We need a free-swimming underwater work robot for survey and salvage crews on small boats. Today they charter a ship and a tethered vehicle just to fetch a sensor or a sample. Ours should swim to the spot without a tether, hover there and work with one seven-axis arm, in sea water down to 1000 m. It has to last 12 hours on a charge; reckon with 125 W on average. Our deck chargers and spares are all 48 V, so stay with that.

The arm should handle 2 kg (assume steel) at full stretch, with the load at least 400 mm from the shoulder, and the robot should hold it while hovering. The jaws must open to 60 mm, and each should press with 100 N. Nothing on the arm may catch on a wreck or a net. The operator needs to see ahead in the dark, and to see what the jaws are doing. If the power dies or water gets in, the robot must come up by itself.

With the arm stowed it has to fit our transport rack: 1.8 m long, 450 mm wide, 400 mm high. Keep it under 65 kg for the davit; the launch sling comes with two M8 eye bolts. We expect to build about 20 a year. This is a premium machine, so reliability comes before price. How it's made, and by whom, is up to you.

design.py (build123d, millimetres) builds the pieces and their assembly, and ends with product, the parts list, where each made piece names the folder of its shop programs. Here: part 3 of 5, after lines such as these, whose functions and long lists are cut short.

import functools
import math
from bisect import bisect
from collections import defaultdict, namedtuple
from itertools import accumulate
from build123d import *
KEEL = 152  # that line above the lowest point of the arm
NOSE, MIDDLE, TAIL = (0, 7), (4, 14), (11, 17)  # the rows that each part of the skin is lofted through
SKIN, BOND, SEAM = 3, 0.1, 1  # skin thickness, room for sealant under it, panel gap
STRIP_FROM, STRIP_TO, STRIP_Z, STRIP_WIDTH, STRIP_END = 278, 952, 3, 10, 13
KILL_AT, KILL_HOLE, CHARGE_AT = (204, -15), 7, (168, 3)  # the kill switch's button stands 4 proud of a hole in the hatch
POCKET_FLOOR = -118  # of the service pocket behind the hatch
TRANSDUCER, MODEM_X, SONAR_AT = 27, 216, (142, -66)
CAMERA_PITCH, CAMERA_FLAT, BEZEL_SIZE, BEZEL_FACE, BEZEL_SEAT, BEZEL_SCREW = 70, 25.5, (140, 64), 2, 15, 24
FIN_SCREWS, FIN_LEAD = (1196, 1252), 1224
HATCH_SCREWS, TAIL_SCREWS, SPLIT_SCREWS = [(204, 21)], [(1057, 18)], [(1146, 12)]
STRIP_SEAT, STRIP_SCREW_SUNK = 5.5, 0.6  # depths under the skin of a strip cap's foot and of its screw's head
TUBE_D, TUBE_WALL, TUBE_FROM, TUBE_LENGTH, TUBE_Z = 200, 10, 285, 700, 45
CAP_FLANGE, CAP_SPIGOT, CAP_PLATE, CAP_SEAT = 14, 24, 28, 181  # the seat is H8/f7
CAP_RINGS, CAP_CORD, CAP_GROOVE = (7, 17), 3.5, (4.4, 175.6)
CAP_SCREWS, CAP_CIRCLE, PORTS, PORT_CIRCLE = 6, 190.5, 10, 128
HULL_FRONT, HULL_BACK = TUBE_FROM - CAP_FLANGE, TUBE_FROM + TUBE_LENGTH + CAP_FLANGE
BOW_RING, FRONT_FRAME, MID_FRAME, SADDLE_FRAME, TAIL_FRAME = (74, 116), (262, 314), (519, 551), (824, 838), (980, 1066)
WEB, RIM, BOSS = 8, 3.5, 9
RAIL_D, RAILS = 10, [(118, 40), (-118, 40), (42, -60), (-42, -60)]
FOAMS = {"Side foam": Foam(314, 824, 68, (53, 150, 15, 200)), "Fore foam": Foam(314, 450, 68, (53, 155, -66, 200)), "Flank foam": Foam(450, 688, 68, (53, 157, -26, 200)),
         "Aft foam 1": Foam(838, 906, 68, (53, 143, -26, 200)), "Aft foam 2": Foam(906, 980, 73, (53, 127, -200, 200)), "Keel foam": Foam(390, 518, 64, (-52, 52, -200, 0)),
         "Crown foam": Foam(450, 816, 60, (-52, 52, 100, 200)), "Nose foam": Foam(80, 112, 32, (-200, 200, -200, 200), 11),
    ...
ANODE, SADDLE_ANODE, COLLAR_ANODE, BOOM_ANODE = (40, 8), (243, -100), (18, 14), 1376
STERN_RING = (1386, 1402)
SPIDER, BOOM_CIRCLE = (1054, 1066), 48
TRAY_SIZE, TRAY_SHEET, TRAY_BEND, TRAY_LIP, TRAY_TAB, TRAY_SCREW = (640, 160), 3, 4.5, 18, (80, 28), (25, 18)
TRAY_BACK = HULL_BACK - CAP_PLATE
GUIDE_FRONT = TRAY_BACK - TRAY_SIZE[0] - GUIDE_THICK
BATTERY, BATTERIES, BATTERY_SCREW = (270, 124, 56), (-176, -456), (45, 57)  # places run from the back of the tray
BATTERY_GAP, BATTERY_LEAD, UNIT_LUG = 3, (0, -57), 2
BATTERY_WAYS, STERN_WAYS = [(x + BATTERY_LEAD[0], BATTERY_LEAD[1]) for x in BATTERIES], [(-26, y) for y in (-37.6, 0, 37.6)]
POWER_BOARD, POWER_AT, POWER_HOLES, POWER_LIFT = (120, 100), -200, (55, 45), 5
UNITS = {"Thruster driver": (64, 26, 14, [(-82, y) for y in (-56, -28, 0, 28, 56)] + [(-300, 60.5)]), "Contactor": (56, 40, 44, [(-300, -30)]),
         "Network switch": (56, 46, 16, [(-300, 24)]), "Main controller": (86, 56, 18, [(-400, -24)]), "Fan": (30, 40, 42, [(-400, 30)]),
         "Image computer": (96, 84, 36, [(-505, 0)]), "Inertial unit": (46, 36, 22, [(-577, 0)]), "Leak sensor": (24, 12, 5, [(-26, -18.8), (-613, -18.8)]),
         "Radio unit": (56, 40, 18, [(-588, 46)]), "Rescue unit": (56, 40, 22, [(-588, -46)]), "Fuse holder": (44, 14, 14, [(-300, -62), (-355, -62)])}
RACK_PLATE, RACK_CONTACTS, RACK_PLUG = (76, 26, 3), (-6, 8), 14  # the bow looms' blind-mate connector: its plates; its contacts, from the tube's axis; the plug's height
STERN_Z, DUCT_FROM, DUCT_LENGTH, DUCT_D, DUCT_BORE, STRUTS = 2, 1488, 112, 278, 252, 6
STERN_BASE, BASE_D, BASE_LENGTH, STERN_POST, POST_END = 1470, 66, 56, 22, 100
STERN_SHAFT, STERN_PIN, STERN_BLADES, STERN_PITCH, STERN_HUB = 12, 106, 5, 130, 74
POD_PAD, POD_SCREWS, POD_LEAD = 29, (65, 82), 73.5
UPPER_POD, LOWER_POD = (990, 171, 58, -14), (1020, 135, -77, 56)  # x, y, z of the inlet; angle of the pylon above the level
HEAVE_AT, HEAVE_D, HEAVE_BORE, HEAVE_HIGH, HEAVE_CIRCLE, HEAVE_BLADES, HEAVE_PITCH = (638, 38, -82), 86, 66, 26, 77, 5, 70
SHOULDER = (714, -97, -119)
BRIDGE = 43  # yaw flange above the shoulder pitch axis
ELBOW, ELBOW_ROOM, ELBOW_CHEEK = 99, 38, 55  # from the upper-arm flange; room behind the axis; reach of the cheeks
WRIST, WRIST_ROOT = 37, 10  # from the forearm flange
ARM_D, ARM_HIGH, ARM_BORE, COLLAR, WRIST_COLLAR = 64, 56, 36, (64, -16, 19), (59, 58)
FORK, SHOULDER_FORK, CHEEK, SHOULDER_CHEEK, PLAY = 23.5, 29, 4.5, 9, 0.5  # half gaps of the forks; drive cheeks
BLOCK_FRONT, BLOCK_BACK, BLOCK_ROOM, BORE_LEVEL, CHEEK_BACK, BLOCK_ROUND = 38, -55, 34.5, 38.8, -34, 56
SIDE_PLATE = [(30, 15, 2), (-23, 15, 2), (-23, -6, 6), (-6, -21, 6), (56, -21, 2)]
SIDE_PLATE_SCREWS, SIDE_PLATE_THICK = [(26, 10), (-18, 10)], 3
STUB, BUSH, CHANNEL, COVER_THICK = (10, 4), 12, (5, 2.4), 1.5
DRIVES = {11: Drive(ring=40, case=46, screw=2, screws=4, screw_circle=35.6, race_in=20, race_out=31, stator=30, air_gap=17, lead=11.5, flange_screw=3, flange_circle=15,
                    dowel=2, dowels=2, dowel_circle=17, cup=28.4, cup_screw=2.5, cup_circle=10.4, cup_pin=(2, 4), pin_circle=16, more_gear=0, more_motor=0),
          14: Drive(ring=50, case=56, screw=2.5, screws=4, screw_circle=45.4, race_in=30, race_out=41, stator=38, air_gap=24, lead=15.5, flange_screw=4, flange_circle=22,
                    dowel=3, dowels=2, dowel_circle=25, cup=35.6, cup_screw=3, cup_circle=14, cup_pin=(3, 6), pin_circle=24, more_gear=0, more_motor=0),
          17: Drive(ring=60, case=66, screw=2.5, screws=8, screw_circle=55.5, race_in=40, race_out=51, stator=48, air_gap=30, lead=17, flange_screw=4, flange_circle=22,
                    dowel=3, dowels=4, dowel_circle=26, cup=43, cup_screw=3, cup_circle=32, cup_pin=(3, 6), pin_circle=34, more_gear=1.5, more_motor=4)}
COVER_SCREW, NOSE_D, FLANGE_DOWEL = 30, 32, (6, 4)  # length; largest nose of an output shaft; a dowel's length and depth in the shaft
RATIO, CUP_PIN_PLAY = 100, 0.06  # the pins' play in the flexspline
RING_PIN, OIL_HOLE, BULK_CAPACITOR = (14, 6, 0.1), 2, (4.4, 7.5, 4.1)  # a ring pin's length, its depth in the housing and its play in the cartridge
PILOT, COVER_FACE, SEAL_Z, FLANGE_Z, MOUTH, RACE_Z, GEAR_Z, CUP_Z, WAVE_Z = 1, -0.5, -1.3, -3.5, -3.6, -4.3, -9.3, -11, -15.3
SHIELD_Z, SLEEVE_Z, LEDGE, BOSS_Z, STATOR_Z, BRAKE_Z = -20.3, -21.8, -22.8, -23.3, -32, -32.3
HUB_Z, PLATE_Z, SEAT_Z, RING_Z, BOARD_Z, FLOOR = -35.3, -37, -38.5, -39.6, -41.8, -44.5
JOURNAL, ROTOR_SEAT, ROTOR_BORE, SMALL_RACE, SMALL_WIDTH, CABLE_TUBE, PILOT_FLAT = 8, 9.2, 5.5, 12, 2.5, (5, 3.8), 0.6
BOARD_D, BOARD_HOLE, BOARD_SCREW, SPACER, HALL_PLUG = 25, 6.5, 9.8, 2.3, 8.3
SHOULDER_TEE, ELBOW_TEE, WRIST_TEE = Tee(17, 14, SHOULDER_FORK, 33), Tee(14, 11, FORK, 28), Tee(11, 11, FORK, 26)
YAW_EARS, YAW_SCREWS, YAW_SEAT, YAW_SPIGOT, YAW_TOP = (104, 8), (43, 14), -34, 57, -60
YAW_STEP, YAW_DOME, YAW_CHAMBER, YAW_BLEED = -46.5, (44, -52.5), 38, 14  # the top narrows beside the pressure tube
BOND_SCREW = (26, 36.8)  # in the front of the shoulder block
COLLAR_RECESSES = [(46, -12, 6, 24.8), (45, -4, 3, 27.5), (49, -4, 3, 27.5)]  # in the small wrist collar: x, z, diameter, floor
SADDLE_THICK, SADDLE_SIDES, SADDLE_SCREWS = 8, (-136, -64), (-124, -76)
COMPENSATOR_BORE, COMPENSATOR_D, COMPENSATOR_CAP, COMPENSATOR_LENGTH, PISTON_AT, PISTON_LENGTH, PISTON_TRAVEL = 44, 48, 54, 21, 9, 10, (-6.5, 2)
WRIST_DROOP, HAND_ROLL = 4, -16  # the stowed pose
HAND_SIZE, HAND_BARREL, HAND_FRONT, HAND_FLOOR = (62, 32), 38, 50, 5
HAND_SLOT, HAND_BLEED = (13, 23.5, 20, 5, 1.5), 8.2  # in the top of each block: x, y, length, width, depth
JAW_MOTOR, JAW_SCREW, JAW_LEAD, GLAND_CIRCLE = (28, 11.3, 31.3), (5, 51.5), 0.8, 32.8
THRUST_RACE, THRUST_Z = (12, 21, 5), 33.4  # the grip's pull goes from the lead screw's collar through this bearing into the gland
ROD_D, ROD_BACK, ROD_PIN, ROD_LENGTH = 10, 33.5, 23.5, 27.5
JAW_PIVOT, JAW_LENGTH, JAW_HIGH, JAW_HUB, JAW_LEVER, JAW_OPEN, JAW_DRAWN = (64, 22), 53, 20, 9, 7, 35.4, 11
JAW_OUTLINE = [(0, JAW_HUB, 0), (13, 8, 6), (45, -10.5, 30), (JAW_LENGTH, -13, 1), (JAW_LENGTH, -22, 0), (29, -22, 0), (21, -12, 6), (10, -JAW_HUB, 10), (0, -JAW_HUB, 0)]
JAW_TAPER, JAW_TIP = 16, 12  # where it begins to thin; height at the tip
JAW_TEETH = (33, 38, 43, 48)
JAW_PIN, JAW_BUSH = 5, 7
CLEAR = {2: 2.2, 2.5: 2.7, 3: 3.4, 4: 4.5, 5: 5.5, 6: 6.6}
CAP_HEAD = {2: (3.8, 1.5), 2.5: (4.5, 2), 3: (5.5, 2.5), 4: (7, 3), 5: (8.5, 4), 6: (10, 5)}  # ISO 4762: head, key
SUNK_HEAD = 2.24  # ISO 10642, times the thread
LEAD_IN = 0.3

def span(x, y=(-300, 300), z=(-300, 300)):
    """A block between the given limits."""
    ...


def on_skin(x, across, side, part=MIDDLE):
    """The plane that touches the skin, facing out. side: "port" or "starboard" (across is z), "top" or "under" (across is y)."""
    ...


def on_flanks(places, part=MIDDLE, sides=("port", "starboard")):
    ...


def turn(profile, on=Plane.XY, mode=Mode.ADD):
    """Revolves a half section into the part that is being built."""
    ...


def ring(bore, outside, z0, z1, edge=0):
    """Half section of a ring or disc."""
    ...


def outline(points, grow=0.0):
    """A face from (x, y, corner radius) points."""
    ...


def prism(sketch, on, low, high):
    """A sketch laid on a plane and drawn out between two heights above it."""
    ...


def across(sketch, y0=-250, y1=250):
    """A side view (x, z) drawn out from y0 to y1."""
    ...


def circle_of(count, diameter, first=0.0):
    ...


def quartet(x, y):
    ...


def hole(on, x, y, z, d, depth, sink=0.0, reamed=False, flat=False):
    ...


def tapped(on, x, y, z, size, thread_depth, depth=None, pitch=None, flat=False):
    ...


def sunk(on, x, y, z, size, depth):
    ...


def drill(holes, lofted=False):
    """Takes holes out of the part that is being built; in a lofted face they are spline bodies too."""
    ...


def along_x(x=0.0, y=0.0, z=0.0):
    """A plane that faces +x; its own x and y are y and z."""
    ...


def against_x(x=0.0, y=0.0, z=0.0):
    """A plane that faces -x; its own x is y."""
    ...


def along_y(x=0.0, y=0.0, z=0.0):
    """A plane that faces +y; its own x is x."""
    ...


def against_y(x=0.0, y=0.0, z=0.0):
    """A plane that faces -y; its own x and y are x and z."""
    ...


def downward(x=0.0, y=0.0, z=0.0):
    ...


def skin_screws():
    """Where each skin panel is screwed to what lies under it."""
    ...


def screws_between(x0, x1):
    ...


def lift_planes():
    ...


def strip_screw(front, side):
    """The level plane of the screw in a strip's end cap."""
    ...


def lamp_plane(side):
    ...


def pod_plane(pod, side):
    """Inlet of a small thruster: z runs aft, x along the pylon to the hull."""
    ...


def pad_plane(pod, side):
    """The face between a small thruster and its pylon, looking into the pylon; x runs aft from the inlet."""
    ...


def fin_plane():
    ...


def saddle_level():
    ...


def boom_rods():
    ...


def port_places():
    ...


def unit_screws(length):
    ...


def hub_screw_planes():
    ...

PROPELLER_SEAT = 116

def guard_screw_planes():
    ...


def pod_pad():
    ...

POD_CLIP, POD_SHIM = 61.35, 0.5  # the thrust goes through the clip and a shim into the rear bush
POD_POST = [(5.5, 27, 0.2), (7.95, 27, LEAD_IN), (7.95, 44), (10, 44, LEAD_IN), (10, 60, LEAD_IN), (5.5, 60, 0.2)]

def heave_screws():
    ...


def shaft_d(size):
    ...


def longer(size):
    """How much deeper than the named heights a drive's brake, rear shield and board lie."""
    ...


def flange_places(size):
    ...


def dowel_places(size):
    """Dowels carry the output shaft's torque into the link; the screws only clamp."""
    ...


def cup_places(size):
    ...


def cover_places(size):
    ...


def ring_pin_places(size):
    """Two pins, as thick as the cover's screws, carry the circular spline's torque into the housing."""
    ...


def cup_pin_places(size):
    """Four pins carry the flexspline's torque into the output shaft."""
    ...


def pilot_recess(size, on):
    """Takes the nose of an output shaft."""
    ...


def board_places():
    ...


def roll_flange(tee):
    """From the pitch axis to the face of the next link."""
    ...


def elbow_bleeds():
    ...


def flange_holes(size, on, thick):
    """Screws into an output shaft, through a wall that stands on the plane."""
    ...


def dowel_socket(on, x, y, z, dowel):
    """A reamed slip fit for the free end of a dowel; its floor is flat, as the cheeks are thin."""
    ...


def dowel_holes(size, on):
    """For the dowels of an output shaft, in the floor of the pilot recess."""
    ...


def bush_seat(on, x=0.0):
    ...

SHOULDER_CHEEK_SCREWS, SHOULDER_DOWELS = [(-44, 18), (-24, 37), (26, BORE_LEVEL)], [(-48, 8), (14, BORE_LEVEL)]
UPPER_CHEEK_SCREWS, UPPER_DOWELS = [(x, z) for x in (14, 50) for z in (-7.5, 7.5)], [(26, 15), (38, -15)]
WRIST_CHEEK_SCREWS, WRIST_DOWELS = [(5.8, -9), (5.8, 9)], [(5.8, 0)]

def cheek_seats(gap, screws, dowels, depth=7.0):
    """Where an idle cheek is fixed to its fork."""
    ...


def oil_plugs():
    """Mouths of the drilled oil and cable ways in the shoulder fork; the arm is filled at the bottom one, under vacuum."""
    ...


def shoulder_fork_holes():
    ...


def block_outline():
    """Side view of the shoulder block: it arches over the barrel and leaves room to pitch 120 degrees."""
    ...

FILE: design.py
def shoulder_cheek_outline():
    return outline([(BLOCK_FRONT - 4, BRIDGE, 0), (CHEEK_BACK, BRIDGE, 0), (CHEEK_BACK, -16, 0), (-20, -16, 6), (-12, -21, 0), (56, -21, 2), (30, 15, 8), (BLOCK_FRONT, BLOCK_ROOM, 0), (BLOCK_FRONT, BRIDGE - 4, 0)])


def block_relief():
    """What is taken off the block behind the cheek, which leaves it round like the compensator; seen from aft."""
    with BuildSketch() as relief:
        Polygon((8, 60), (8, -60), (60, -60), (60, 60), align=None)
        Circle(BLOCK_ROUND / 2, mode=Mode.SUBTRACT)
        fillet([v for v in relief.vertices() if abs(v.Y) < 50 and v.X < 9], 6.5)
    return relief.sketch


def make_shoulder_fork():
    outer = SHOULDER_FORK + SHOULDER_CHEEK
    with BuildPart() as fork:
        add(across(block_outline(), -SHOULDER_FORK, SHOULDER_FORK))
        add(across(shoulder_cheek_outline(), SHOULDER_FORK, outer))
        add(prism(block_relief(), against_x(CHEEK_BACK), 0, 30), mode=Mode.SUBTRACT)
        with BuildSketch(against_y(y=outer)):
            with Locations((-17, 25), (17, 25)):
                RectangleRounded(22, 11, 3.5)
        extrude(amount=6, mode=Mode.SUBTRACT)
        add(pilot_recess(17, downward(z=BRIDGE)), mode=Mode.SUBTRACT)
        add(pilot_recess(17, along_y(y=SHOULDER_FORK)), mode=Mode.SUBTRACT)
        drill(shoulder_fork_holes())
    return fork.part


def side_plate_holes():
    return [sunk(downward(), x, -z, 0, 3, SIDE_PLATE_THICK) for x, z in SIDE_PLATE_SCREWS]


def make_side_plate():
    with BuildPart() as plate:
        extrude(outline(SIDE_PLATE), SIDE_PLATE_THICK, dir=(0, 0, 1))
        drill(side_plate_holes())
    return plate.part


def idle_holes(gap, outer, axis, screws, dowels):
    inner = along_y(y=-gap)
    heads = [sunk(against_y(y=-outer), x, z, 0, 3, outer - gap) for x, z in screws]
    return [bush_seat(inner, axis)] + heads + [dowel_socket(inner, x, -z, 0, 3) for x, z in dowels]


def shoulder_idle_holes():
    return idle_holes(SHOULDER_FORK, SHOULDER_FORK + 7, 0, SHOULDER_CHEEK_SCREWS, SHOULDER_DOWELS)


def make_shoulder_cheek():
    with BuildPart() as cheek:
        add(across(outline([(BLOCK_FRONT - 4, BRIDGE, 0), (BLOCK_BACK, BRIDGE, 0), (BLOCK_BACK, -16, 4), (14, -16, 14), (BLOCK_FRONT, BLOCK_ROOM, 0), (BLOCK_FRONT, BRIDGE - 4, 0)]),
                   -SHOULDER_FORK - 7, -SHOULDER_FORK))
        drill(shoulder_idle_holes())
    return cheek.part


def cable_channel(x0, x1):
    """Runs in the outer face of a driven cheek, under its cover."""
    with BuildSketch() as channel:
        with Locations(((x0 + x1) / 2, 0)):
            SlotCenterToCenter(x1 - x0, CHANNEL[0])
    return across(channel.sketch, FORK + CHEEK - CHANNEL[1], 40)


# The channels' covers are bedded on flange sealant: from, to, width, screws
UPPER_COVER = (0.5, ELBOW + 24, 28, [(x, z) for x in (5, 32, 57, 80) for z in (-11, 11)] + [(ELBOW + 20, 0)])
WRIST_COVER = (0, WRIST + 19, 18, [(x, z) for x in (5, 22) for z in (-6, 6)] + [(WRIST + 15, 0)])


def fork_holes(size, driven, root, axis, cover):
    """The screws of both flanges and of the channel's cover, and the cable's way from one drive to the next."""
    side, level = along_y(axis, FORK), root / 2 + PLAY
    ways = [hole(against_x(PILOT), 0, 0, 0, 4.5, level + 1.3, flat=True), hole(along_y(level, FORK + CHEEK), 0, 0, 0, 4, FORK + CHEEK + 1, flat=True), hole(side, 0, 0, CHEEK, 4.5, CHEEK)]
    flanges = flange_holes(size, along_x(), root) + dowel_holes(size, along_x()) + flange_holes(driven, side, CHEEK) + dowel_holes(driven, side)
    return flanges + ways + [tapped(along_y(y=FORK), x, z, CHEEK, 2, CHEEK + 0.9) for x, z in cover[3]]

UPPER_ROOT = 9


def upper_arm_holes():
    """The idle cheek is screwed from within, through holes that the channel's cover hides."""
    outside, seat = along_y(y=FORK + CHEEK), along_y(y=-ARM_BORE / 2)
    screws = [h for x, z in UPPER_CHEEK_SCREWS for h in (hole(outside, x, z, 0, 6, FORK + CHEEK + ARM_BORE / 2, flat=True), hole(seat, x, z, 0, CLEAR[3], FORK - ARM_BORE / 2))]
    return fork_holes(14, 14, UPPER_ROOT, ELBOW, UPPER_COVER) + screws + cheek_seats(FORK, [], UPPER_DOWELS)


def upper_arm_profile():
    return [(0, 0), (ARM_D, 0, 0.5), (ARM_D, ELBOW + ELBOW_CHEEK), (ARM_BORE, ELBOW + ELBOW_CHEEK), (ARM_BORE, UPPER_ROOT), (0, UPPER_ROOT)]


def cheek_end():
    """Side view that both long cheeks are cut to: their ends are arcs about the elbow."""
    with BuildSketch() as side:
        with Locations((ELBOW, 0)):
            Circle(ELBOW_CHEEK - 0.5)
            Rectangle(ELBOW + 5, 100, align=(Align.MAX, Align.CENTER))
        Rectangle(400, ARM_HIGH, mode=Mode.INTERSECT)
    return side.sketch


def make_upper_arm():
    """The long tube, open between its cheeks for the elbow to fold through."""
    with BuildPart() as arm:
        turn(upper_arm_profile(), along_x())
        add(across(cheek_end(), -FORK, FORK + CHEEK), mode=Mode.INTERSECT)
        add(span((ELBOW - ELBOW_ROOM, 200), (-40, FORK)), mode=Mode.SUBTRACT)
        add(pilot_recess(14, along_x()), mode=Mode.SUBTRACT)
        add(pilot_recess(14, along_y(ELBOW, FORK)), mode=Mode.SUBTRACT)
        add(cable_channel(UPPER_ROOT / 2 + PLAY, ELBOW), mode=Mode.SUBTRACT)
        drill(upper_arm_holes())
    return arm.part


def upper_idle_holes():
    return idle_holes(FORK, FORK + 6, ELBOW, [], UPPER_DOWELS) + [tapped(along_y(y=-FORK), x, z, 0, 3, 5.3, flat=True) for x, z in UPPER_CHEEK_SCREWS]


def make_upper_cheek():
    with BuildPart() as cheek:
        turn(ring(0, ARM_D, 0, ELBOW + ELBOW_CHEEK), along_x())
        add(across(cheek_end(), -ARM_D, -FORK) & span((-1, 200), z=(-21, 21)), mode=Mode.INTERSECT)
        drill(upper_idle_holes())
    return cheek.part


def wrist_profile(bore):
    (d, x0, x1), (collar, end) = COLLAR, WRIST_COLLAR
    back = [(0, 0), (bore, 0), (bore, x0, 0.5)] if bore else [(0, x0)]
    return back + [(d, x0, 1), (d, x1, 1), (collar, x1), (collar, end, 1), (0, end)]


def wrist_fork_holes():
    return fork_holes(11, 11, WRIST_ROOT, WRIST, WRIST_COVER) + cheek_seats(FORK, WRIST_CHEEK_SCREWS, WRIST_DOWELS, 8)


WRIST_NOTCH, WRIST_CUP = 1.5, DRIVES[11].case + 0.8


def make_wrist_fork():
    """The two wrist collars; the smaller is slotted for the wrist to pitch through"""
    with BuildPart() as fork:
        turn(wrist_profile(WRIST_CUP), along_x())
        add(span((WRIST_ROOT, 100), (-40, FORK)), mode=Mode.SUBTRACT)
        add(span((WRIST_NOTCH, 100), (-40, -FORK)), mode=Mode.SUBTRACT)
        add(span((-40, 100), (FORK + CHEEK, 40)), mode=Mode.SUBTRACT)
        add(pilot_recess(11, along_x()), mode=Mode.SUBTRACT)
        add(pilot_recess(11, along_y(WRIST, FORK)), mode=Mode.SUBTRACT)
        add(cable_channel(WRIST_ROOT / 2 + PLAY, WRIST), mode=Mode.SUBTRACT)
        drill(wrist_fork_holes())
    return fork.part


def wrist_idle_holes():
    spot_faces = [hole(against_y(y=-COLLAR[0] / 2), x, z, 0, 9, COLLAR[0] / 2 - FORK - 6, flat=True) for x, z in WRIST_CHEEK_SCREWS]
    recesses = [hole(against_y(y=-COLLAR[0] / 2), x, z, 0, d, COLLAR[0] / 2 - floor, flat=True) for x, z, d, floor in COLLAR_RECESSES]
    return spot_faces + recesses + idle_holes(FORK, FORK + 6, WRIST, WRIST_CHEEK_SCREWS, WRIST_DOWELS)


def make_wrist_cheek():
    with BuildPart() as cheek:
        turn(wrist_profile(0), along_x())
        add(span((WRIST_NOTCH + 0.05, 100), (-40, -FORK)), mode=Mode.INTERSECT)
        drill(wrist_idle_holes())
    return cheek.part


def channel_cover_outline(cover):
    x0, x1, width, _ = cover
    with BuildSketch() as plate:
        with Locations(((x0 + x1) / 2, 0)):
            RectangleRounded(x1 - x0, width, 2)
    return plate.sketch


def channel_cover_holes(cover):
    return [sunk(Plane.XY, x, y, COVER_THICK, 2, COVER_THICK) for x, y in cover[3]]


def make_channel_cover(cover):
    with BuildPart() as plate:
        extrude(channel_cover_outline(cover), COVER_THICK)
        drill(channel_cover_holes(cover))
    return plate.part


# The compensator is the round boss behind the shoulder; z runs aft from the block. The arm's 130 mL of PAO gear oil shrink by 4.9 mL at most with depth, cold,
# the jaws' rod and a trace of air, and swell by 2.7 mL; the piston gives 9.9 mL and takes 3 mL, at 0.24 to 0.4 bar over the sea, and has play for the acetal to swell.
COMPENSATOR_STEM = 7  # the stud end of ISO 6149, M10x1
COMPENSATOR = [(3, -COMPENSATOR_STEM), (10, -COMPENSATOR_STEM, 0.6), (10, -1.5), (8.6, -1.5), (8.6, 0), (COMPENSATOR_D, 0, 0.5), (COMPENSATOR_D, COMPENSATOR_LENGTH, 0.6), (COMPENSATOR_BORE, COMPENSATOR_LENGTH, 0.5), (COMPENSATOR_BORE, 2.5), (3, 2.5)]
COMPENSATOR_LID = [(COMPENSATOR_D + 0.6, 7, LEAD_IN), (COMPENSATOR_CAP, 7, 1), (COMPENSATOR_CAP, COMPENSATOR_LENGTH + 2.5, 1.5), (6, COMPENSATOR_LENGTH + 2.5), (6, COMPENSATOR_LENGTH),
                   (COMPENSATOR_D + 0.4, COMPENSATOR_LENGTH), (COMPENSATOR_D + 0.4, 19.2), (COMPENSATOR_D, 19.2), (COMPENSATOR_D, 14.5), (COMPENSATOR_D + 0.6, 14.5)]
PISTON = [(0, 0), (COMPENSATOR_BORE - 0.4, 0, 0.5), (COMPENSATOR_BORE - 0.4, 3), (COMPENSATOR_BORE - 3.3, 3), (COMPENSATOR_BORE - 3.3, 5.7), (COMPENSATOR_BORE - 0.4, 5.7),
          (COMPENSATOR_BORE - 0.4, PISTON_LENGTH, 0.5), (35, PISTON_LENGTH, LEAD_IN), (35, 2.5), (0, 2.5)]


def gland_places():
    return circle_of(4, GLAND_CIRCLE, 45)


def hand_bleed():
    return along_y(HAND_BLEED, HAND_SIZE[0] / 2)


def hand_holes():
    pivots = [hole(Plane.XY, JAW_PIVOT[0], s * JAW_PIVOT[1], HAND_SIZE[1] / 2, JAW_PIN, HAND_SIZE[1], reamed=True) for s in (-1, 1)]
    oil = [hole(along_x(), 0, 0, HAND_FLOOR, 4.5, HAND_FLOOR), tapped(hand_bleed(), 0, 0, 0, 6, 8, (HAND_SIZE[0] - JAW_MOTOR[0]) / 2 + 3)]
    return flange_holes(11, along_x(), HAND_FLOOR) + dowel_holes(11, along_x()) + oil + pivots + [tapped(along_x(HAND_FRONT), y, z, 0, 2, 6.8) for y, z in gland_places()]


def make_hand():
    """A barrel for the jaw motor between two blocks that end in the jaws' forks."""
    (width, height), lug = HAND_SIZE, 16
    with BuildPart() as hand:
        with BuildSketch(along_x()) as blocks:
            Rectangle(width, height)
            chamfer(blocks.vertices(), 4)
            Circle(HAND_BARREL / 2)
            fillet([v for v in blocks.vertices() if abs(v.X) < HAND_BARREL / 2 - 1], 8.5)
        extrude(amount=JAW_PIVOT[0] + 8)
        add(span((HAND_FRONT, 90), (-lug, lug)), mode=Mode.SUBTRACT)
        add(span((HAND_FRONT, 90), z=(-JAW_HIGH / 2 - 0.1, JAW_HIGH / 2 + 0.1)), mode=Mode.SUBTRACT)
        turn([(0, HAND_FLOOR), (JAW_MOTOR[0] - 2, HAND_FLOOR), (JAW_MOTOR[0] - 2, JAW_MOTOR[1]), (JAW_MOTOR[0], JAW_MOTOR[1]), (JAW_MOTOR[0], HAND_FRONT - 0.5), (JAW_MOTOR[0] + 1, HAND_FRONT), (0, HAND_FRONT)],
             along_x(), Mode.SUBTRACT)
        add(pilot_recess(11, along_x()), mode=Mode.SUBTRACT)
        x, y, length, wide, depth = HAND_SLOT
        with BuildSketch(Plane.XY.offset(depth - height / 2)):
            with Locations((x, y), (x, -y)):
                SlotOverall(length, wide)
        extrude(amount=-5, mode=Mode.SUBTRACT)
        drill(hand_holes())
    return hand.part


# The gland clamps the jaw motor, seats the thrust bearing, and guides and seals the rod
GLAND = [(THRUST_RACE[1] + 0.05, JAW_MOTOR[2], LEAD_IN), (JAW_MOTOR[0] - 0.04, JAW_MOTOR[2], 0.5), (JAW_MOTOR[0] - 0.04, 45), (JAW_MOTOR[0] - 2.4, 45), (JAW_MOTOR[0] - 2.4, 47), (JAW_MOTOR[0] - 0.04, 47),
         (JAW_MOTOR[0] - 0.04, HAND_FRONT), (37.4, HAND_FRONT), (37.4, HAND_FRONT + 2, LEAD_IN), (ROD_D, HAND_FRONT + 2, LEAD_IN), (ROD_D, 51), (ROD_D + 2.4, 51), (ROD_D + 2.4, 49), (ROD_D, 49),
         (ROD_D, 44, LEAD_IN), (15, 44), (15, THRUST_Z + THRUST_RACE[2]), (THRUST_RACE[1] + 0.05, THRUST_Z + THRUST_RACE[2])]
LEAD_SCREW = [(0, JAW_MOTOR[2]), (8, JAW_MOTOR[2]), (8, JAW_MOTOR[2] + 0.2), (19, JAW_MOTOR[2] + 0.2), (19, THRUST_Z), (JAW_SCREW[0], THRUST_Z), JAW_SCREW, (0, JAW_SCREW[1])]
PUSH_ROD = ring(0, ROD_D - 0.05, 0, ROD_LENGTH, 0.5)


def gland_holes():
    return [sunk(Plane.XY, x, y, HAND_FRONT + 2, 2, 2) for x, y in gland_places()]


def push_rod_holes():
    return [tapped(downward(), 0, 0, 0, JAW_SCREW[0], 19.2, 20.5, flat=True), hole(along_y(), 0, -ROD_PIN, ROD_D / 2, 4, ROD_D, reamed=True)]


def lever_slot():
    """The rod's pin runs in this slot, on the line from the pivot: middle, direction in degrees, length."""
    reach, angle = math.hypot(JAW_LEVER, JAW_PIVOT[1]), math.atan2(-JAW_PIVOT[1], -JAW_LEVER)
    middle = (reach + JAW_PIVOT[1]) / 2
    return (middle * math.cos(angle), middle * math.sin(angle)), math.degrees(angle), reach - JAW_PIVOT[1] + 0.4


def jaw_holes():
    """The seat of the pivot's bushes, and the holes that leave the teeth between them."""
    top = JAW_HIGH / 2
    return [hole(Plane.XY, 0, 0, top, JAW_BUSH, JAW_HIGH, reamed=True)] + [hole(Plane.XY, x, -JAW_PIVOT[1] - 1.1, top, 4.2, JAW_HIGH) for x in JAW_TEETH]


def make_jaw():
    """About its pivot, shut; the other jaw is the same piece turned over."""
    middle, angle, length = lever_slot()
    top, tip = JAW_HIGH / 2, JAW_TIP / 2
    with BuildPart() as jaw:
        with BuildSketch(Plane.XY.offset(-top)) as plan:
            add(outline(JAW_OUTLINE))
            Circle(JAW_HUB)
        extrude(amount=JAW_HIGH)
        with BuildSketch(Plane.XY.offset(ROD_D / 2 + 0.2)) as lever:
            add(plan.sketch_local)
            SlotCenterPoint((middle[0] / 2, middle[1] / 2), (middle[0] * 1.03, middle[1] * 1.03), 8.4)
            fillet([v for v in lever.vertices() if v.Y < -5 and abs(Vector(v).length - JAW_HUB) < 1], 4.5)
            with Locations(middle):
                SlotCenterToCenter(length, 4.05, angle, mode=Mode.SUBTRACT)
        extrude(amount=top - ROD_D / 2 - 0.2)
        for side in (-1, 1):
            wedge = [(JAW_TAPER, top), (JAW_LENGTH, tip), (JAW_LENGTH + 1, tip), (JAW_LENGTH + 1, top + 1), (JAW_TAPER, top + 1)]
            add(across(outline([(x, side * z, 0) for x, z in wedge])), mode=Mode.SUBTRACT)
        drill(jaw_holes())
    return jaw.part


def rod_travel(angle):
    """How far the rod stands out from where the jaws are shut."""
    return JAW_LEVER + JAW_PIVOT[1] * math.tan(math.radians(angle) - math.atan2(JAW_LEVER, JAW_PIVOT[1]))


# ================================================================ standard parts
def make_screw(kind, size, length):
    """ISO 4762 cap screw, ISO 10642 countersunk screw or ISO 4026 set screw."""
    head, key = CAP_HEAD[size]
    tip = [(0, -length), (size, -length, 0.12 * size)]
    with BuildPart() as screw:
        if kind == "cap":
            turn(tip + [(size, 0), (head, 0), (head, size, 0.1 * size), (0, size)])
        elif kind == "sunk":
            turn(tip + [(size, (1 - SUNK_HEAD) * size / 2), (SUNK_HEAD * size, 0), (0, 0)])
        else:
            turn(tip + [(size, 0), (0, 0)])
        with BuildSketch(Plane.XY.offset(size if kind == "cap" else 0)):
            RegularPolygon(key / 2 * (1 if kind == "cap" else 0.7), 6, major_radius=False)
        extrude(amount=-0.45 * size, mode=Mode.SUBTRACT)
    return screw.part


def make_nut(size, flats, height, locking=0.0):
    """locking is the height of a nylon insert's crown."""
    with BuildPart() as nut:
        with BuildSketch():
            RegularPolygon(flats / 2, 6, major_radius=False)
            Circle(size / 2, mode=Mode.SUBTRACT)
        extrude(amount=height)
        if locking:
            turn([(size, height), (0.94 * flats, height), (0.8 * flats, height + locking), (size, height + locking)])
    return nut.part


def make_o_ring(bore, cord):
    with BuildPart() as seal:
        Torus((bore + cord) / 2, cord / 2)
    return seal.part


def make_clip():
    """DIN 6799 for a groove of 3.2."""
    with BuildPart() as clip:
        turn(ring(3.2, 7, 0, 0.6))
        add(span((0, 5), (-1.35, 1.35)), mode=Mode.SUBTRACT)
    return clip.part


# ================================================================ where everything stands, and the order it goes in
places, members, joins, joints, couples, drives, loops, stops, springs, motor_leads = defaultdict(list), defaultdict(list), [], [], [], [], [], [], [], []
X, Y, Z = Vector(1, 0, 0), Vector(0, 1, 0), Vector(0, 0, 1)


def afloat(point):
    return list(Vector(point) + Z * KEEL)


def way(direction):
    return list(Vector(direction).normalized())


def at(on, x=0.0, y=0.0, z=0.0):
    return Plane(on.from_local_coords((x, y, z)), x_dir=on.x_dir, z_dir=on.z_dir)


def over(on, x=0.0, y=0.0, z=0.0):
    """The same place, turned over."""
    return Plane(on.from_local_coords((x, y, z)), x_dir=on.x_dir, z_dir=-on.z_dir)


def within(on, plane):
    return Plane(on.location * plane.location)


def put(piece, on=Plane.XY, body="hull", **ties):
    """Places a copy; glue=, press= and so on name the copies that it is joined to."""
    places[piece].append(Pos(0, 0, KEEL) * on.location)
    copy = f"{piece}-{len(places[piece])}"
    members[body].append(copy)
    for how, others in ties.items():
        joins.extend([copy, other, how] for other in ([others] if isinstance(others, str) else others))
    return copy


def step(copies, direction=None, travel=90):
    copies = [copies] if isinstance(copies, str) else copies
    return {"put": copies, "from": way(direction), "travel": travel} if direction is not None else {"put": copies}


def winding(copies, *moves):
    """A step of several straight moves, from the place outward."""
    return {"put": copies, "path": [[round(v, 3) for v in move] for move in moves]}


def built(name, steps, direction, travel=90):
    """Builds a group aside, then puts it in."""
    return [{"group": name, "steps": steps}, step("@" + name, direction, travel)]


def screws(kind, size, length, planes, body="hull"):
    return [put(f"{kind} screw M{size}x{length}", p, body) for p in planes]


def screwed(kind, size, length, on, where, z=0.0, body="hull"):
    """A step that drives screws at places on a plane."""
    return step(screws(kind, size, length, [at(on, x, y, z) for x, y in where], body), on.z_dir, length + 2)


def washers(planes):
    return [put("Washer M6", p) for p in planes]


def on_washers(planes, length=20):
    return screws("Cap", 6, length, [p.offset(1.6) for p in planes])


def inserts(planes, into, size=3, body="hull"):
    return [step(put(f"Insert M{size}", p, body, press=into), p.z_dir, 7) for p in planes]


def skin_inserts(planes, into):
    return inserts([p.offset(-SKIN - 0.6) for p in planes], into)


def skin_steps(planes):
    return [step(screws("Sunk", 3, 8, [p]), p.z_dir, 10) for p in planes]


def strip_inserts(front, into):
    return inserts([strip_screw(front, side).offset(-STRIP_SEAT - 0.1) for side in (-1, 1)], into)


def collar_screw(on, *moves):
    """Its cup point bites through the anodising."""
    return winding(screws("Set", 4, 4, [within(on, against_y(y=-RAIL_D / 2 - 4))]), *moves)


def anode(on):
    return [step(put("Anode", on), on.z_dir, 10), screwed("Cap", 5, 16, on, [(0, 0)], ANODE[1])]


def dowels(size, length, planes, into, body):
    return [put(f"Dowel {size:g}x{length}", p, body, press=into) for p in planes]


def o_ring(bore, cord, on, body="hull"):
    return put(f"O-ring {bore:g}x{cord:g}", on, body)


def hinge(name, on, moves, axis, **more):
    joints.append({"name": name, "type": "hinge", "on": on, "moves": moves, "at": afloat(axis.origin), "axis": way(axis.z_dir), **more})


def bearing(name, on, outer, inner):
    """Both rings of a bearing; outer and inner are the body and the seat of each."""
    return [put(f"{name} outer ring", on, outer[0], press=outer[1]), put(f"{name} inner ring", on, inner[0], press=inner[1])]


def joint_board(on, body):
    """A driver board on its spacers, for a drive's plane."""
    back = over(on)
    return [step([put("Spacer M2", at(on, x, y, SEAT_Z - SPACER), body) for x, y in board_places()], back.z_dir, 10),
            step(put("Joint board", over(on, z=BOARD_Z + 1), body), back.z_dir, 10), screwed("Cap", 2, 8, back, board_places(), -BOARD_Z, body)]


def drive(name, size, on, housing, fixed, turned, rating, out=None, endless=False):
    """Builds a drive as a cartridge and puts it in its housing; the housing is on the body fixed, the output on the body turned.
    Motor, brake and bus are plugged to the board on the bench. Nothing is bonded to the housing, so the cartridge draws out when the cover's screws are undone."""
    d, out, rotor, up, down = DRIVES[size], out or on, f"{name} rotor", on.z_dir, -on.z_dir
    middle, back = at(on, z=-d.more_gear), at(on, z=-longer(size))
    sleeve, shaft = put(f"Motor sleeve {size}", middle, fixed), put("Long rotor shaft" if longer(size) else "Rotor shaft", middle, rotor)
    rear, front = put(f"Rear shield {size}", back, fixed, glue=sleeve), put(f"Front shield {size}", middle, fixed)
    stator, magnets = put(f"Motor stator {size}", middle, fixed, glue=sleeve), put(f"Motor rotor {size}", middle, rotor, glue=shaft)
    wave, cover = put(f"Wave generator {size}", middle, rotor, glue=shaft), put(f"Seal cover {size}", on, fixed)
    output, cup = put(f"Output shaft {shaft_d(size)}", out, turned), put(f"Flexspline {size}", out, turned)
    tube = put("Long cable tube" if longer(size) else "Cable tube", out, turned, glue=output)
    bench = [step(sleeve), *built(f"{name} rotor unit", [
        step(rear), step(bearing("Rotor bearing", at(back, z=HUB_Z - SMALL_WIDTH), (fixed, rear), (rotor, shaft)), up, 10), step(shaft, up, 30),
        step([put(f"Brake {size}", back, fixed, glue=sleeve), put(f"Brake disc {size}", back, rotor, glue=shaft)], up, 30), step(magnets, up, 20)], up, 30), step(stator, up, 30)]
    bench += [*built(f"{name} shield", [step(front), step(bearing("Rotor bearing", at(middle, z=BOSS_Z), (fixed, front), (rotor, shaft)), down, 10)], up, 30), step(wave, up, 30)]
    bench += built(f"{name} output unit", [
        step(cover), step(put(f"Shaft seal {shaft_d(size)}", on, fixed, press=cover), down, 15),
        step(bearing(f"Output bearing {d.race_in}", at(on, z=GEAR_Z), (fixed, cover), (turned, output)), down, 15), step(output, up, 15),
        step(o_ring(d.ring, 1, at(on, z=FLANGE_Z - 0.375), fixed), down, 15), step(put(f"Circular spline {size}", on, fixed), down, 15),
        step(dowels(*d.cup_pin, [at(out, x, y, CUP_Z) for x, y in cup_pin_places(size)], output, turned), down, 15), step(cup, down, 15),
        screwed("Cap", d.cup_screw, 6, over(out), cup_places(size), -CUP_Z, turned), step(tube, up, 50),
        step(dowels(d.dowel, FLANGE_DOWEL[0], [at(out, x, y, PILOT - FLANGE_DOWEL[1]) for x, y in dowel_places(size)], output, turned), up, 8)], up, 50)
    bench += [step(put("Output encoder ring", at(out, z=-longer(size)), turned, glue=tube), down, 10), *joint_board(back, fixed)]
    if size > 11:
        bench += [step(put("Bulk capacitor", back, fixed, glue=rear), down, 10)]
    if endless:
        bench += [step([put("Slip ring", on, fixed), put("Slip ring rotor", out, turned, glue=tube)], down, 15)]
    hinge(rotor, fixed, rotor, on)
    motor_leads.append((fixed, back, size))
    couples.append({"follows": rotor, "drive": name, "ratio": -RATIO, "between": [wave, cup], "unit": True})
    drives.append({"joint": name, "by": [stator, magnets], **dict(zip(("rated", "peak", "speed"), rating)), "brake": True})
    return [step(dowels(d.screw, RING_PIN[0], [at(middle, x, y, LEDGE - RING_PIN[1]) for x, y in ring_pin_places(size)], housing, fixed), up, 30), *built(f"{name} cartridge", bench, up, 55),
            screwed("Sealing", d.screw, COVER_SCREW, on, cover_places(size), COVER_FACE, fixed), step(o_ring(CABLE_TUBE[0], 1.5, at(out, z=PILOT - 0.575), turned), up, 5)]


def flange(size, on, thick, length, body, kind="Sunk"):
    """Screws whose heads stand in the oil are of the sealing kind."""
    return screwed(kind, DRIVES[size].flange_screw, length, on, flange_places(size), thick, body)


def oil_plug(on, body):
    return step(screws("Set", 6, 6, [on.offset(-0.3)], body), on.z_dir, 8)


def channel_cover(piece, cover, side, body):
    return [step(put(piece, at(side, z=CHEEK), body), side.z_dir, 5), screwed("Sunk", 2, 6, side, cover[3], CHEEK + COVER_THICK, body)]


def idle_cheek(piece, fork, on, gap, axis, pins, body):
    side, cheek = within(on, against_y(y=-gap)), put(piece, on, body)
    return [step(dowels(3, 6, [at(side, x, z, -4) for x, z in pins], fork, body), side.z_dir, 8),
            *built(piece, [step(cheek), step(put("Trunnion bush", at(side, axis), body, glue=cheek), -side.z_dir, 6)], side.z_dir, 10)]


ARM = Plane(SHOULDER, x_dir=(-1, 0, 0), z_dir=(0, 0, 1))
UPPER = over(ARM, roll_flange(SHOULDER_TEE))
FOREARM = at(UPPER, ELBOW)
COLLARS = at(FOREARM, roll_flange(ELBOW_TEE))
WRIST_LINK = Plane(at(COLLARS, WRIST).location * Rot(0, -WRIST_DROOP, 0))
HAND = Plane(at(WRIST_LINK, roll_flange(WRIST_TEE)).location * Rot(HAND_ROLL, 0, 0))
YAW = within(ARM, downward(z=BRIDGE))
LARGE, MEDIUM, SMALL, ROLL = (27, 37, 50), (7.7, 19, 60), (5, 9, 90), (5, 9, 120)  # N m that the reducer bears on average and at its peak, degrees a second


def tee(piece, shape, planes, bodies, pitch, roll):
    """A T-housing with both its drives, as a group; planes and bodies are the fork's, its own and the next link's."""
    (fork, on, link), (before, body, after) = planes, bodies
    housing, along = put(piece, on, body), within(on, along_x(roll_flange(shape)))
    first = drive(pitch[0], shape.pitch, within(on, along_y(y=shape.gap)), housing, body, before, pitch[1], within(fork, along_y(y=shape.gap)))
    second = drive(roll[0], shape.roll, along, housing, body, after, roll[1], within(link, along_x()), endless="range" not in roll[2])
    hinge(pitch[0], before, body, Plane(on.origin, z_dir=-Y), **pitch[2])
    hinge(roll[0], body, after, along, **roll[2])
    bleeds = [within(on, p.offset(-0.3)) for p in elbow_bleeds() if shape == ELBOW_TEE]
    return {"group": piece, "steps": [step(housing), *first, *second, *[step(screws("Sealing", 3, 6, [p], body), p.z_dir, 8) for p in bleeds]]}


def into_fork(group, on):
    """A T-housing goes in from the side of the idle cheek."""
    return [group, step("@" + group["group"], -on.y_dir, 70)]


def hand_steps():
    on, rod_out = within(HAND, along_x()), rod_travel(JAW_DRAWN)
    hand, gland = put("Hand", HAND, "hand"), put("Gland", on, "hand")
    motor, screw = put("Jaw gearmotor", on, "hand", glue=hand), put("Jaw lead screw", on, "jaw screw")
    rod = put("Push rod", at(on, z=ROD_BACK + rod_out), "push rod")
    pin = Plane(HAND.from_local_coords((ROD_BACK + ROD_PIN + rod_out, 0, 0)), x_dir=HAND.x_dir, z_dir=HAND.z_dir)
    races = [put("Thrust bearing shaft ring", at(on, z=THRUST_Z), "jaw screw"), put("Thrust bearing housing ring", at(on, z=THRUST_Z + THRUST_RACE[2] / 2), "hand")]
    steps = [step(hand, on.z_dir, 30), flange(11, on, HAND_FLOOR, 8, "hand", "Sealing"), oil_plug(within(HAND, hand_bleed()), "hand")]
    steps += built("jaw drive", [step([motor, screw]), *joint_board(at(on, z=JAW_MOTOR[1] - SEAT_Z), "hand"), step(races, on.z_dir, 25), step(rod, on.z_dir, 25)], on.z_dir, 80)
    steps += built("gland", [step(gland), step(o_ring(JAW_MOTOR[0] - 2.5, 1.5, at(on, z=46), "hand"), -on.z_dir, 20), step(o_ring(ROD_D - 0.5, 1.5, at(on, z=50), "hand"), on.z_dir, 6)], on.z_dir, 50)
    steps += [screwed("Sunk", 2, 8, on, gland_places(), HAND_FRONT + 2, "hand")]
    _, slot, _ = lever_slot()
    for name, side in (("inner jaw", HAND), ("outer jaw", over(HAND))):
        pivot = at(side, *JAW_PIVOT)
        jaw = Plane(pivot.location * Rot(0, 0, JAW_DRAWN))
        finger = put("Jaw", jaw, name)
        steps += built(name + " with bushes", [step(finger), *[step(put("Jaw bush", p, name, press=finger), p.z_dir, 12) for p in (jaw, over(jaw))]], side.y_dir, 50)
        steps += [step(dowels(JAW_PIN, HAND_SIZE[1], [at(pivot, z=-HAND_SIZE[1] / 2)], hand, "hand"), HAND.z_dir, 35)]
        hinge(name, "hand", name, pivot, range=[-JAW_DRAWN, JAW_OPEN - JAW_DRAWN])
        loops.append({"between": [name, "push rod"], "type": "slot", "at": afloat(pin.origin), "axis": way(HAND.z_dir), "along": way(Plane(jaw.location * Rot(0, 0, slot)).x_dir)})
    steps += [step(put("Dowel 4x20", at(pin, z=-JAW_HIGH / 2), "push rod", press=rod), HAND.z_dir, 25)]
    stroke = [-rod_out, rod_travel(JAW_OPEN) - rod_out]
    joints.append({"name": "grip", "type": "slide", "on": "hand", "moves": "push rod", "at": afloat(pin.origin), "axis": way(on.z_dir), "range": [round(v, 2) for v in (stroke[0] + 0.02, stroke[1] - 0.02)],
                   "after": {"shoulder pitch": 45}})
    hinge("jaw screw", "hand", "jaw screw", on)
    couples.append({"follows": "jaw screw", "drive": "grip", "ratio": -360 / JAW_LEAD, "between": [screw, rod]})
    drives.append({"joint": "grip", "by": [motor, screw], "rated": 600, "peak": 900, "speed": 5.6})
    return steps


def compensator_steps():
    on = within(ARM, against_x(BLOCK_BACK))
    barrel, lid, piston = put("Compensator barrel", on, "shoulder"), put("Compensator lid", on, "shoulder"), put("Compensator piston", at(on, z=PISTON_AT), "compensator")
    spring = put("Wave spring", at(on, z=PISTON_AT + 2.5), "shoulder")
    joints.append({"name": "compensator", "type": "slide", "on": "shoulder", "moves": "compensator", "at": afloat(on.origin), "axis": way(on.z_dir), "range": list(PISTON_TRAVEL), "holds_by": "load"})
    stops.extend({"joint": "compensator", "at": end, "between": [piston, other]} for end, other in zip(PISTON_TRAVEL, (barrel, lid)))
    springs.append({"copy": spring, "from": ["compensator", afloat(at(on, z=PISTON_AT + 2.5).origin)], "to": ["shoulder", afloat(at(on, z=COMPENSATOR_LENGTH).origin)]})
    return [step(o_ring(10.5, 1.5, at(on, z=-0.575), "shoulder"), on.z_dir, 5), step(barrel, on.z_dir, 10),
            *built("piston", [step(piston), step(o_ring(COMPENSATOR_BORE - 3.5, 2, at(on, z=PISTON_AT + 4.35), "compensator"), -on.z_dir, 8)], on.z_dir, 25),
            step(spring, on.z_dir, 20), step(lid, on.z_dir, 20)]


def arm_steps():
    housing = put("Yaw housing", YAW)
    steps = [step(housing), *drive("shoulder yaw", 17, YAW, housing, "hull", "shoulder", LARGE), step(put("Bulkhead connector", over(YAW, z=YAW_TOP)), Z, 12),
             oil_plug(over(YAW, YAW_BLEED, 0, YAW_TOP), "hull")]
    hinge("shoulder yaw", "hull", "shoulder", over(YAW), range=[-90, 90], after={"shoulder pitch": 90})
    fork = put("Shoulder fork", ARM, "shoulder")
    plugs = [oil_plug(within(ARM, p), "shoulder") for p in oil_plugs()] + [screwed("Cap", 2, 8, within(ARM, along_x(BLOCK_FRONT)), [BOND_SCREW], body="shoulder")]
    steps += built("shoulder block", [step(fork), *plugs, *compensator_steps()], -Z, 10)
    steps += [flange(17, YAW, BRIDGE - BLOCK_ROOM, 14, "shoulder")]
    side = within(ARM, along_y(y=SHOULDER_FORK))
    steps += into_fork(tee("Shoulder housing", SHOULDER_TEE, (ARM, ARM, UPPER), ("shoulder", "shoulder housing", "upper arm"), ("shoulder pitch", LARGE, {"range": [0, 120]}),
                           ("upper-arm roll", MEDIUM, {"range": [-170, 170], "after": {"shoulder pitch": 45}})), ARM)
    outer, lowered = SHOULDER_FORK + SHOULDER_CHEEK, {"after": {"shoulder pitch": 90}}
    steps += [flange(17, side, SHOULDER_CHEEK, 14, "shoulder"), *idle_cheek("Shoulder cheek", fork, ARM, SHOULDER_FORK, 0, SHOULDER_DOWELS, "shoulder"),
              screwed("Sunk", 3, 12, within(ARM, against_y(y=-SHOULDER_FORK)), SHOULDER_CHEEK_SCREWS, 7, "shoulder"),
              step(put("Side plate", within(ARM, against_y(y=outer + SIDE_PLATE_THICK)), "shoulder"), side.z_dir, 5),
              screwed("Sunk", 3, 8, side, [(x, -z) for x, z in SIDE_PLATE_SCREWS], SHOULDER_CHEEK + SIDE_PLATE_THICK, "shoulder")]

    fork, side = put("Upper arm", UPPER, "upper arm"), within(UPPER, along_y(y=FORK))
    steps += [step(fork, UPPER.x_dir, 30), flange(14, within(UPPER, along_x()), UPPER_ROOT, 14, "upper arm")]
    steps += into_fork(tee("Elbow housing", ELBOW_TEE, (FOREARM, FOREARM, COLLARS), ("upper arm", "forearm", "wrist fork"), ("elbow", MEDIUM, {"range": [-110, 110], **lowered}),
                           ("forearm roll", SMALL, {"range": [-170, 170], **lowered})), UPPER)
    steps += [flange(14, at(side, ELBOW), CHEEK, 10, "upper arm", "Sealing"), *idle_cheek("Upper cheek", fork, UPPER, FORK, ELBOW, UPPER_DOWELS, "upper arm"),
              step(screws("Cap", 3, 10, [at(side, x, z, -FORK - ARM_BORE / 2) for x, z in UPPER_CHEEK_SCREWS], "upper arm"), side.z_dir, 60),
              *channel_cover("Upper cover", UPPER_COVER, side, "upper arm")]

    fork, side = put("Wrist fork", COLLARS, "wrist fork"), within(COLLARS, along_y(y=FORK))
    steps += [step(fork, COLLARS.x_dir, 30), flange(11, within(COLLARS, along_x()), WRIST_ROOT, 14, "wrist fork")]
    steps += into_fork(tee("Wrist housing", WRIST_TEE, (at(COLLARS, WRIST), WRIST_LINK, HAND), ("wrist fork", "wrist", "hand"),
                           ("wrist pitch", SMALL, {"range": [-90 - WRIST_DROOP, 90 - WRIST_DROOP], **lowered}), ("wrist roll", ROLL, lowered)), COLLARS)
    steps += [flange(11, at(side, WRIST), CHEEK, 8, "wrist fork", "Sealing"), *channel_cover("Wrist cover", WRIST_COVER, side, "wrist fork"),
              *idle_cheek("Wrist cheek", fork, COLLARS, FORK, WRIST, WRIST_DOWELS, "wrist fork"),
              screwed("Sunk", 3, 12, within(COLLARS, against_y(y=-FORK)), WRIST_CHEEK_SCREWS, 6, "wrist fork")]
    belly = put("Belly panel")
    steps += [*hand_steps(), *built("belly", [step(belly), step(put("Bay liner", glue=belly), Z, 80), step(put("Well liner", glue=belly), Z, 80)], Z, 200)]
    level, saddle = Plane((SHOULDER[0], SHOULDER[1], saddle_level())), Plane((MID_FRAME[1], 0, saddle_level()))
    return steps + [step(put("Saddle", saddle), Z, 50), screwed("Cap", 6, 16, level, quartet(*YAW_SCREWS), SADDLE_THICK), *anode(at(saddle, *SADDLE_ANODE, SADDLE_THICK))]


def end_cap(on):
    """A cap with its O-rings and its anode."""
    rings = [o_ring(175, CAP_CORD, at(on, z=-CAP_FLANGE - z)) for z in CAP_RINGS]
    return [step(put("End cap", on)), step(rings[0], -on.z_dir, 40), step(rings[1], -on.z_dir, 40), *anode(on)]


STERN_CAP, BOW_CAP, TRAY = along_x(HULL_BACK, 0, TUBE_Z), against_x(HULL_FRONT, 0, TUBE_Z), Plane((TRAY_BACK, 0, TUBE_Z))
STERN_PORTS = {2: "Bulkhead connector", 1: "Depth gauge", 3: "Vacuum and relief port"}
BOW_PORTS = {PORTS: "Water switch", PORTS + 1: "Blanking plug"}

def pressure_hull_steps():
    length, tab = TRAY_SIZE[0], [(s * TRAY_SCREW[0], TRAY_SCREW[1]) for s in (-1, 1)]
    guide, inside = against_x(GUIDE_FRONT, 0, TUBE_Z), over(BOW_CAP, z=-CAP_PLATE)
    stern = end_cap(STERN_CAP) + [step([put(STERN_PORTS.get(k, "Bulkhead connector"), at(STERN_CAP, x, y)) for k, (x, y) in enumerate(port_places())], X, 12)]
    tray, under, feet = put("Tray", TRAY), -TRAY_SHEET - BATTERY_GAP, [(x0 + x, y) for x0 in BATTERIES for x, y in quartet(*BATTERY_SCREW)]
    stern += [step(tray, -X, 20), step([put("Grommet", at(TRAY, *p), press=tray) for p in BATTERY_WAYS + STERN_WAYS], Z, 5), screwed("Cap", 5, 12, against_x(TRAY_BACK - TRAY_SHEET, 0, TUBE_Z), [(y, -z) for y, z in tab]),
              step(put("Tray guide", along_x(GUIDE_FRONT, 0, TUBE_Z)), -X, 20), step(put("Rack plug", guide), -X, 20), screwed("Cap", 5, 25, guide, [(y, -z) for y, z in tab], RACK_PLATE[2]),
              step([put("Nut M5", along_x(TRAY_BACK - length + TRAY_SHEET, y, TUBE_Z + z)) for y, z in tab], X, 12),
              step([put("Spacer M5", at(TRAY, x, y, under)) for x, y in feet], -Z, 10),  # they keep the packs off the tips of the tray's screws
              step([put("Battery pack", at(TRAY, x, 0, under)) for x in BATTERIES], -Z), screwed("Cap", 5, 12, TRAY, feet)]
    for name, (long, _, _, where) in UNITS.items():
        stern += [step([put(name, at(TRAY, x, y)) for x, y in where], Z, 100), screwed("Cap", 3, 5, TRAY, [(x + dx, y) for x, y in where for dx in unit_screws(long)], UNIT_LUG)]
    posts = [(POWER_AT + x, y) for x, y in quartet(*POWER_HOLES)]
    stern += [step([put("Spacer M3", at(TRAY, x, y)) for x, y in posts], Z, 10), step(put("Power board", at(TRAY, POWER_AT, 0, POWER_LIFT)), Z, 60),
              step([put("Washer M3", at(TRAY, x, y, POWER_LIFT + 1.6)) for x, y in posts], Z, 10), screwed("Cap", 3, 10, TRAY, posts, POWER_LIFT + 2.1)]
    bow = end_cap(BOW_CAP) + [step([put(BOW_PORTS.get(k, "Bulkhead connector"), at(BOW_CAP, x, y)) for k, (x, y) in enumerate(port_places())], -X, 12),
                              step(put("Rack socket", inside), X, 20), screwed("Cap", 5, 12, inside, [(y, -z) for y, z in tab], RACK_PLATE[2])]
    bolts = circle_of(CAP_SCREWS, CAP_CIRCLE)
    return [step(put("Pressure tube", along_x(TUBE_FROM, 0, TUBE_Z))), *built("stern cap", stern, X, TUBE_LENGTH + 20), screwed("Cap", 4, 16, STERN_CAP, bolts, -6),
            *built("bow cap", bow, -X, 50), screwed("Cap", 4, 16, BOW_CAP, bolts, -6)]


def pod_steps(name, on):
    nozzle = put("Pod nozzle", on)
    post, shaft = put("Pod post", on, glue=nozzle), put("Pod shaft", on, name)
    stator, bell = put("Pod stator", on, glue=post), put("Pod magnet bell", on, name, press=shaft)
    motor = [step(post), step(stator, -X, 25), step(put("Pod bush", over(on, z=POD_POST[0][1]), press=post), -X, 8), step(put("Pod bush", at(on, z=POD_POST[-1][1]), press=post), X, 8),
             *built(name + " rotor", [step(shaft), step(bell, -X, 40)], -X, 50), step(put("Thrust shim", at(on, z=POD_CLIP - POD_SHIM), name), X, 8),
             step(put("Shaft clip", at(on, z=POD_CLIP + 0.02), name, snap=shaft), -on.x_dir, 8)]
    hinge(name, "hull", name, on)
    drives.append({"joint": name, "by": [stator, bell], "rated": 0.08, "peak": 0.16, "speed": 42000})
    return [step(nozzle), *inserts([within(on, at(pod_pad(), 0, z)) for z in POD_SCREWS], nozzle), *built(name + " motor", motor, -X, 60),
            step(put("Pod propeller", on, name, glue=bell), -X, 40), step(put("Nut M4", over(on, z=17), name), -X, 10), step(put("Pod guard", on), -X, 45),
            *[step(put("Guard screw", within(on, p)), within(on, p).z_dir, 6) for p in guard_screw_planes()]]


def tail_steps(upper):
    name, pod = ("Upper tail", UPPER_POD) if upper else ("Lower tail", LOWER_POD)
    tail = put(name)
    steps = [step(tail)]
    for side, word in ((-1, "port"), (1, "starboard")):
        thruster, pad = f"{'upper' if upper else 'lower'} {word} propeller", pad_plane(pod, side)
        steps += [*built(thruster, pod_steps(thruster, pod_plane(pod, side)), -pad.z_dir, 20), screwed("Cap", 3, 12, pad, [(x, 0) for x in POD_SCREWS], 8)]
    if not upper:
        return steps + skin_inserts(on_flanks(SPLIT_SCREWS, TAIL), tail)
    on, studs = fin_plane(), [(x - FIN_LEAD, 0) for x in FIN_SCREWS]
    fin = put("Fin", on)
    return steps + [*built("fin", [step(fin), *inserts([over(on, x) for x, _ in studs], fin, 4), step(put("Antenna", on, glue=fin), -on.z_dir, 50)], on.z_dir, 10),
                    screwed("Cap", 4, 16, over(on), studs, 10)]


STERN = along_x(STERN_BASE, 0, STERN_Z)


def stern_steps():
    frame, prop, name = put("Tail frame"), put("Stern ring"), "stern propeller"
    rods = [put("Boom rod", along_x(SPIDER[1], y, z)) for y, z in boom_rods()]
    base, shaft = put("Stern motor base", STERN), put("Stern shaft", STERN, name)
    stator, bell = put("Stern stator", STERN, glue=base), put("Stern bell", STERN, name)
    magnets = put("Stern magnet ring", STERN, name, glue=bell)
    hinge(name, "hull", name, STERN)
    drives.append({"joint": name, "by": [stator, magnets], "rated": 2, "peak": 4, "speed": 4500})
    rod_ends, rail_ends = [against_x(SPIDER[0], *p) for p in boom_rods()], [along_x(HULL_BACK + WEB, *p) for p in RAILS]
    anodes = [along_x(BOOM_ANODE, *p) for p in boom_rods()[2:]]
    boom = [step(frame), *skin_inserts(screws_between(*TAIL_FRAME), frame), *strip_inserts(False, frame),
            *[winding([washer], X * 15, Vector(0, y, z) * -0.2, X * 80) for washer, (y, z) in zip(washers(rail_ends), RAILS)],
            step(rods, X, 20), step(washers(rod_ends), -X, 5), step(on_washers(rod_ends, 25), -X, 27)]
    return [*built("boom", boom, X, 80), step(on_washers(rail_ends), X, 85),
            *[step(put(block, along_x(foam.start), glue=rods), X, 420) for block, foam in FOAMS.items() if block.startswith("Tail")],
            step([put("Collar anode", on) for on in anodes], X, 120), *[collar_screw(on, Z * -120) for on in anodes],
            *built("stern ring", [step(prop), *skin_inserts(screws_between(*STERN_RING), prop)], X, 100),
            *built("stern base", [step(base), step(put("Stern bush", over(STERN, z=46), press=base), -X, 70), step(put("Stern bush", at(STERN, z=POST_END - 1), press=base), X, 20), step(shaft, -X, 140)], X, 20),
            screwed("Cap", 6, 20, STERN, circle_of(4, BOOM_CIRCLE, 45), 10), step(stator, X, 70), *built("stern rotor", [step(bell), step(magnets, -X, 50)], X, 75),
            step(put("Dowel 4x40", within(STERN, along_x(-20, 0, STERN_PIN + 0.5)), name, press=shaft), STERN.x_dir, 45), step(put("Stern duct", STERN), X, 180),
            *[step(screws("Sunk", 4, 14, [within(STERN, p)]), within(STERN, p).z_dir, 16) for p in hub_screw_planes()], step(put("Stern propeller", STERN, name), X, 80),
            step(put("Washer M8", at(STERN, z=PROPELLER_SEAT), name), X, 20), step(put("Nut M8", at(STERN, z=PROPELLER_SEAT + 1.6), name), X, 20)]


def camera_plane(side):
    return against_x(BEZEL_SEAT, side * CAMERA_PITCH / 2, 1)


def nose_steps():
    nose, face = put("Nose cap"), against_x(BEZEL_SEAT, 0, 1)
    bezel_screws = [(0, s * BEZEL_SCREW) for s in (-1, 1)]
    steps = [step(nose), *inserts([at(face, *p) for p in bezel_screws], nose)]
    for side in (-1, 1):
        on, lamp = camera_plane(side), lamp_plane(side)
        housing = put("Camera housing", on)
        steps += built(f"camera {side + 2}", [step(housing), step(put("Bulkhead connector", over(on, z=-62)), X, 12), step(put("Camera module", on, glue=housing), -X, 60),
                                              step(put("Camera window", on), -X, 20), step(o_ring(38, 1.5, at(on, z=-7.25)), -X, 10), step(put("Camera ring", on), -X, 10)], -X, 110)
        steps += [step([put("Lamp", lamp), put("Lamp lens", lamp)], lamp.z_dir, 70), step(put("Lamp nut", lamp), -lamp.z_dir, 26)]
    return steps + [step(put("Camera bezel", face), -X, 30), screwed("Sunk", 3, 16, face, bezel_screws, BEZEL_SEAT - BEZEL_FACE)]


def shell_steps(side):
    shell, turned = put("Port shell" if side < 0 else "Starboard shell"), Plane.XY if side < 0 else downward(z=2 * STRIP_Z)
    steps = [step(shell), *[step(put(piece, turned, glue=shell), Y * side, 30) for piece in ("Light strip", "Front strip cap", "Rear strip cap")]]
    if side < 0:
        pocket, floor = put("Service pocket", glue=shell), against_y(y=POCKET_FLOOR)
        fittings = [step([put(piece, at(floor, *p)) for piece, p in zip(("Kill switch", "Charging socket"), (KILL_AT, CHARGE_AT))], -Y, 50), step([put("Nut M10", over(floor, *p, -4)) for p in (KILL_AT, CHARGE_AT)], Y, 15)]
        steps += built("service pocket", [step(pocket), *skin_inserts(skin_screws()["Hatch"], pocket), *fittings], Y, 30)
        steps += [step(put("Obstacle sonar", on_skin(*SONAR_AT, "port"), glue=shell), on_skin(*SONAR_AT, "port").z_dir, 35)]
    return shell, steps


def shell_screws(side):
    """Six screws hold a side shell; with both shells and the tail cone off, the boom comes away and the stern cap draws out with the tray."""
    caps = [strip_screw(front, side).offset(-STRIP_SCREW_SUNK) for front in (True, False)]
    return [step(screws("Sunk", 3, 10, [p]), p.z_dir, 12) for p in caps] + skin_steps(skin_screws()["Port shell" if side < 0 else "Starboard shell"])


def foam_steps(rails):
    """The port side carries more foam, for the arm; the shallow blocks leave a way to the saddle's screws."""
    port = {FRONT_FRAME[1]: ["Fore foam"] * 2 + ["Flank foam"], MID_FRAME[1]: ["Flank foam"] * 2 + ["Side foam"] * 2, SADDLE_FRAME[1]: ["Aft foam 1", "Aft foam 2"]}
    starboard = {FRONT_FRAME[1]: ["Side foam"] * 3, SADDLE_FRAME[0] - 1 - 2 * FOAMS["Side foam"].thick: ["Side foam"] * 2}
    steps = []
    for side, bays in ((-1, port), (1, starboard)):
        for start, names in bays.items():
            for name, end in zip(names, accumulate(FOAMS[name].thick for name in names)):
                on = along_x(start + 0.5 + end - FOAMS[name].thick) if side > 0 else Plane((start + 0.5 + end, 0, 0), x_dir=-Y, z_dir=-X)
                steps.append(step(put(name, on, glue=rails[:1] if side > 0 else []), Y * side, 80))
    return steps


def heave_steps(rails):
    on, name = Plane(HEAVE_AT), "heave propeller"
    duct, stator, rotor = put("Heave duct", glue=rails[::2]), put("Heave thruster", on), put("Heave rotor", on, name)
    hinge(name, "hull", name, on)
    drives.append({"joint": name, "by": [stator, rotor], "rated": 0.25, "peak": 0.4, "speed": 20000})
    return built("heave unit", [step(duct), *inserts([at(over(on), *p) for p in heave_screws()], duct), step([stator, rotor], -Z, 50),
                                screwed("Cap", 3, 30, over(on), heave_screws(), HEAVE_HIGH)], Y, 180)


def lift_socket(k, frame):
    return winding([put("Lifting socket", lift_planes()[k], glue=frame)], Z * -40, X * -60)
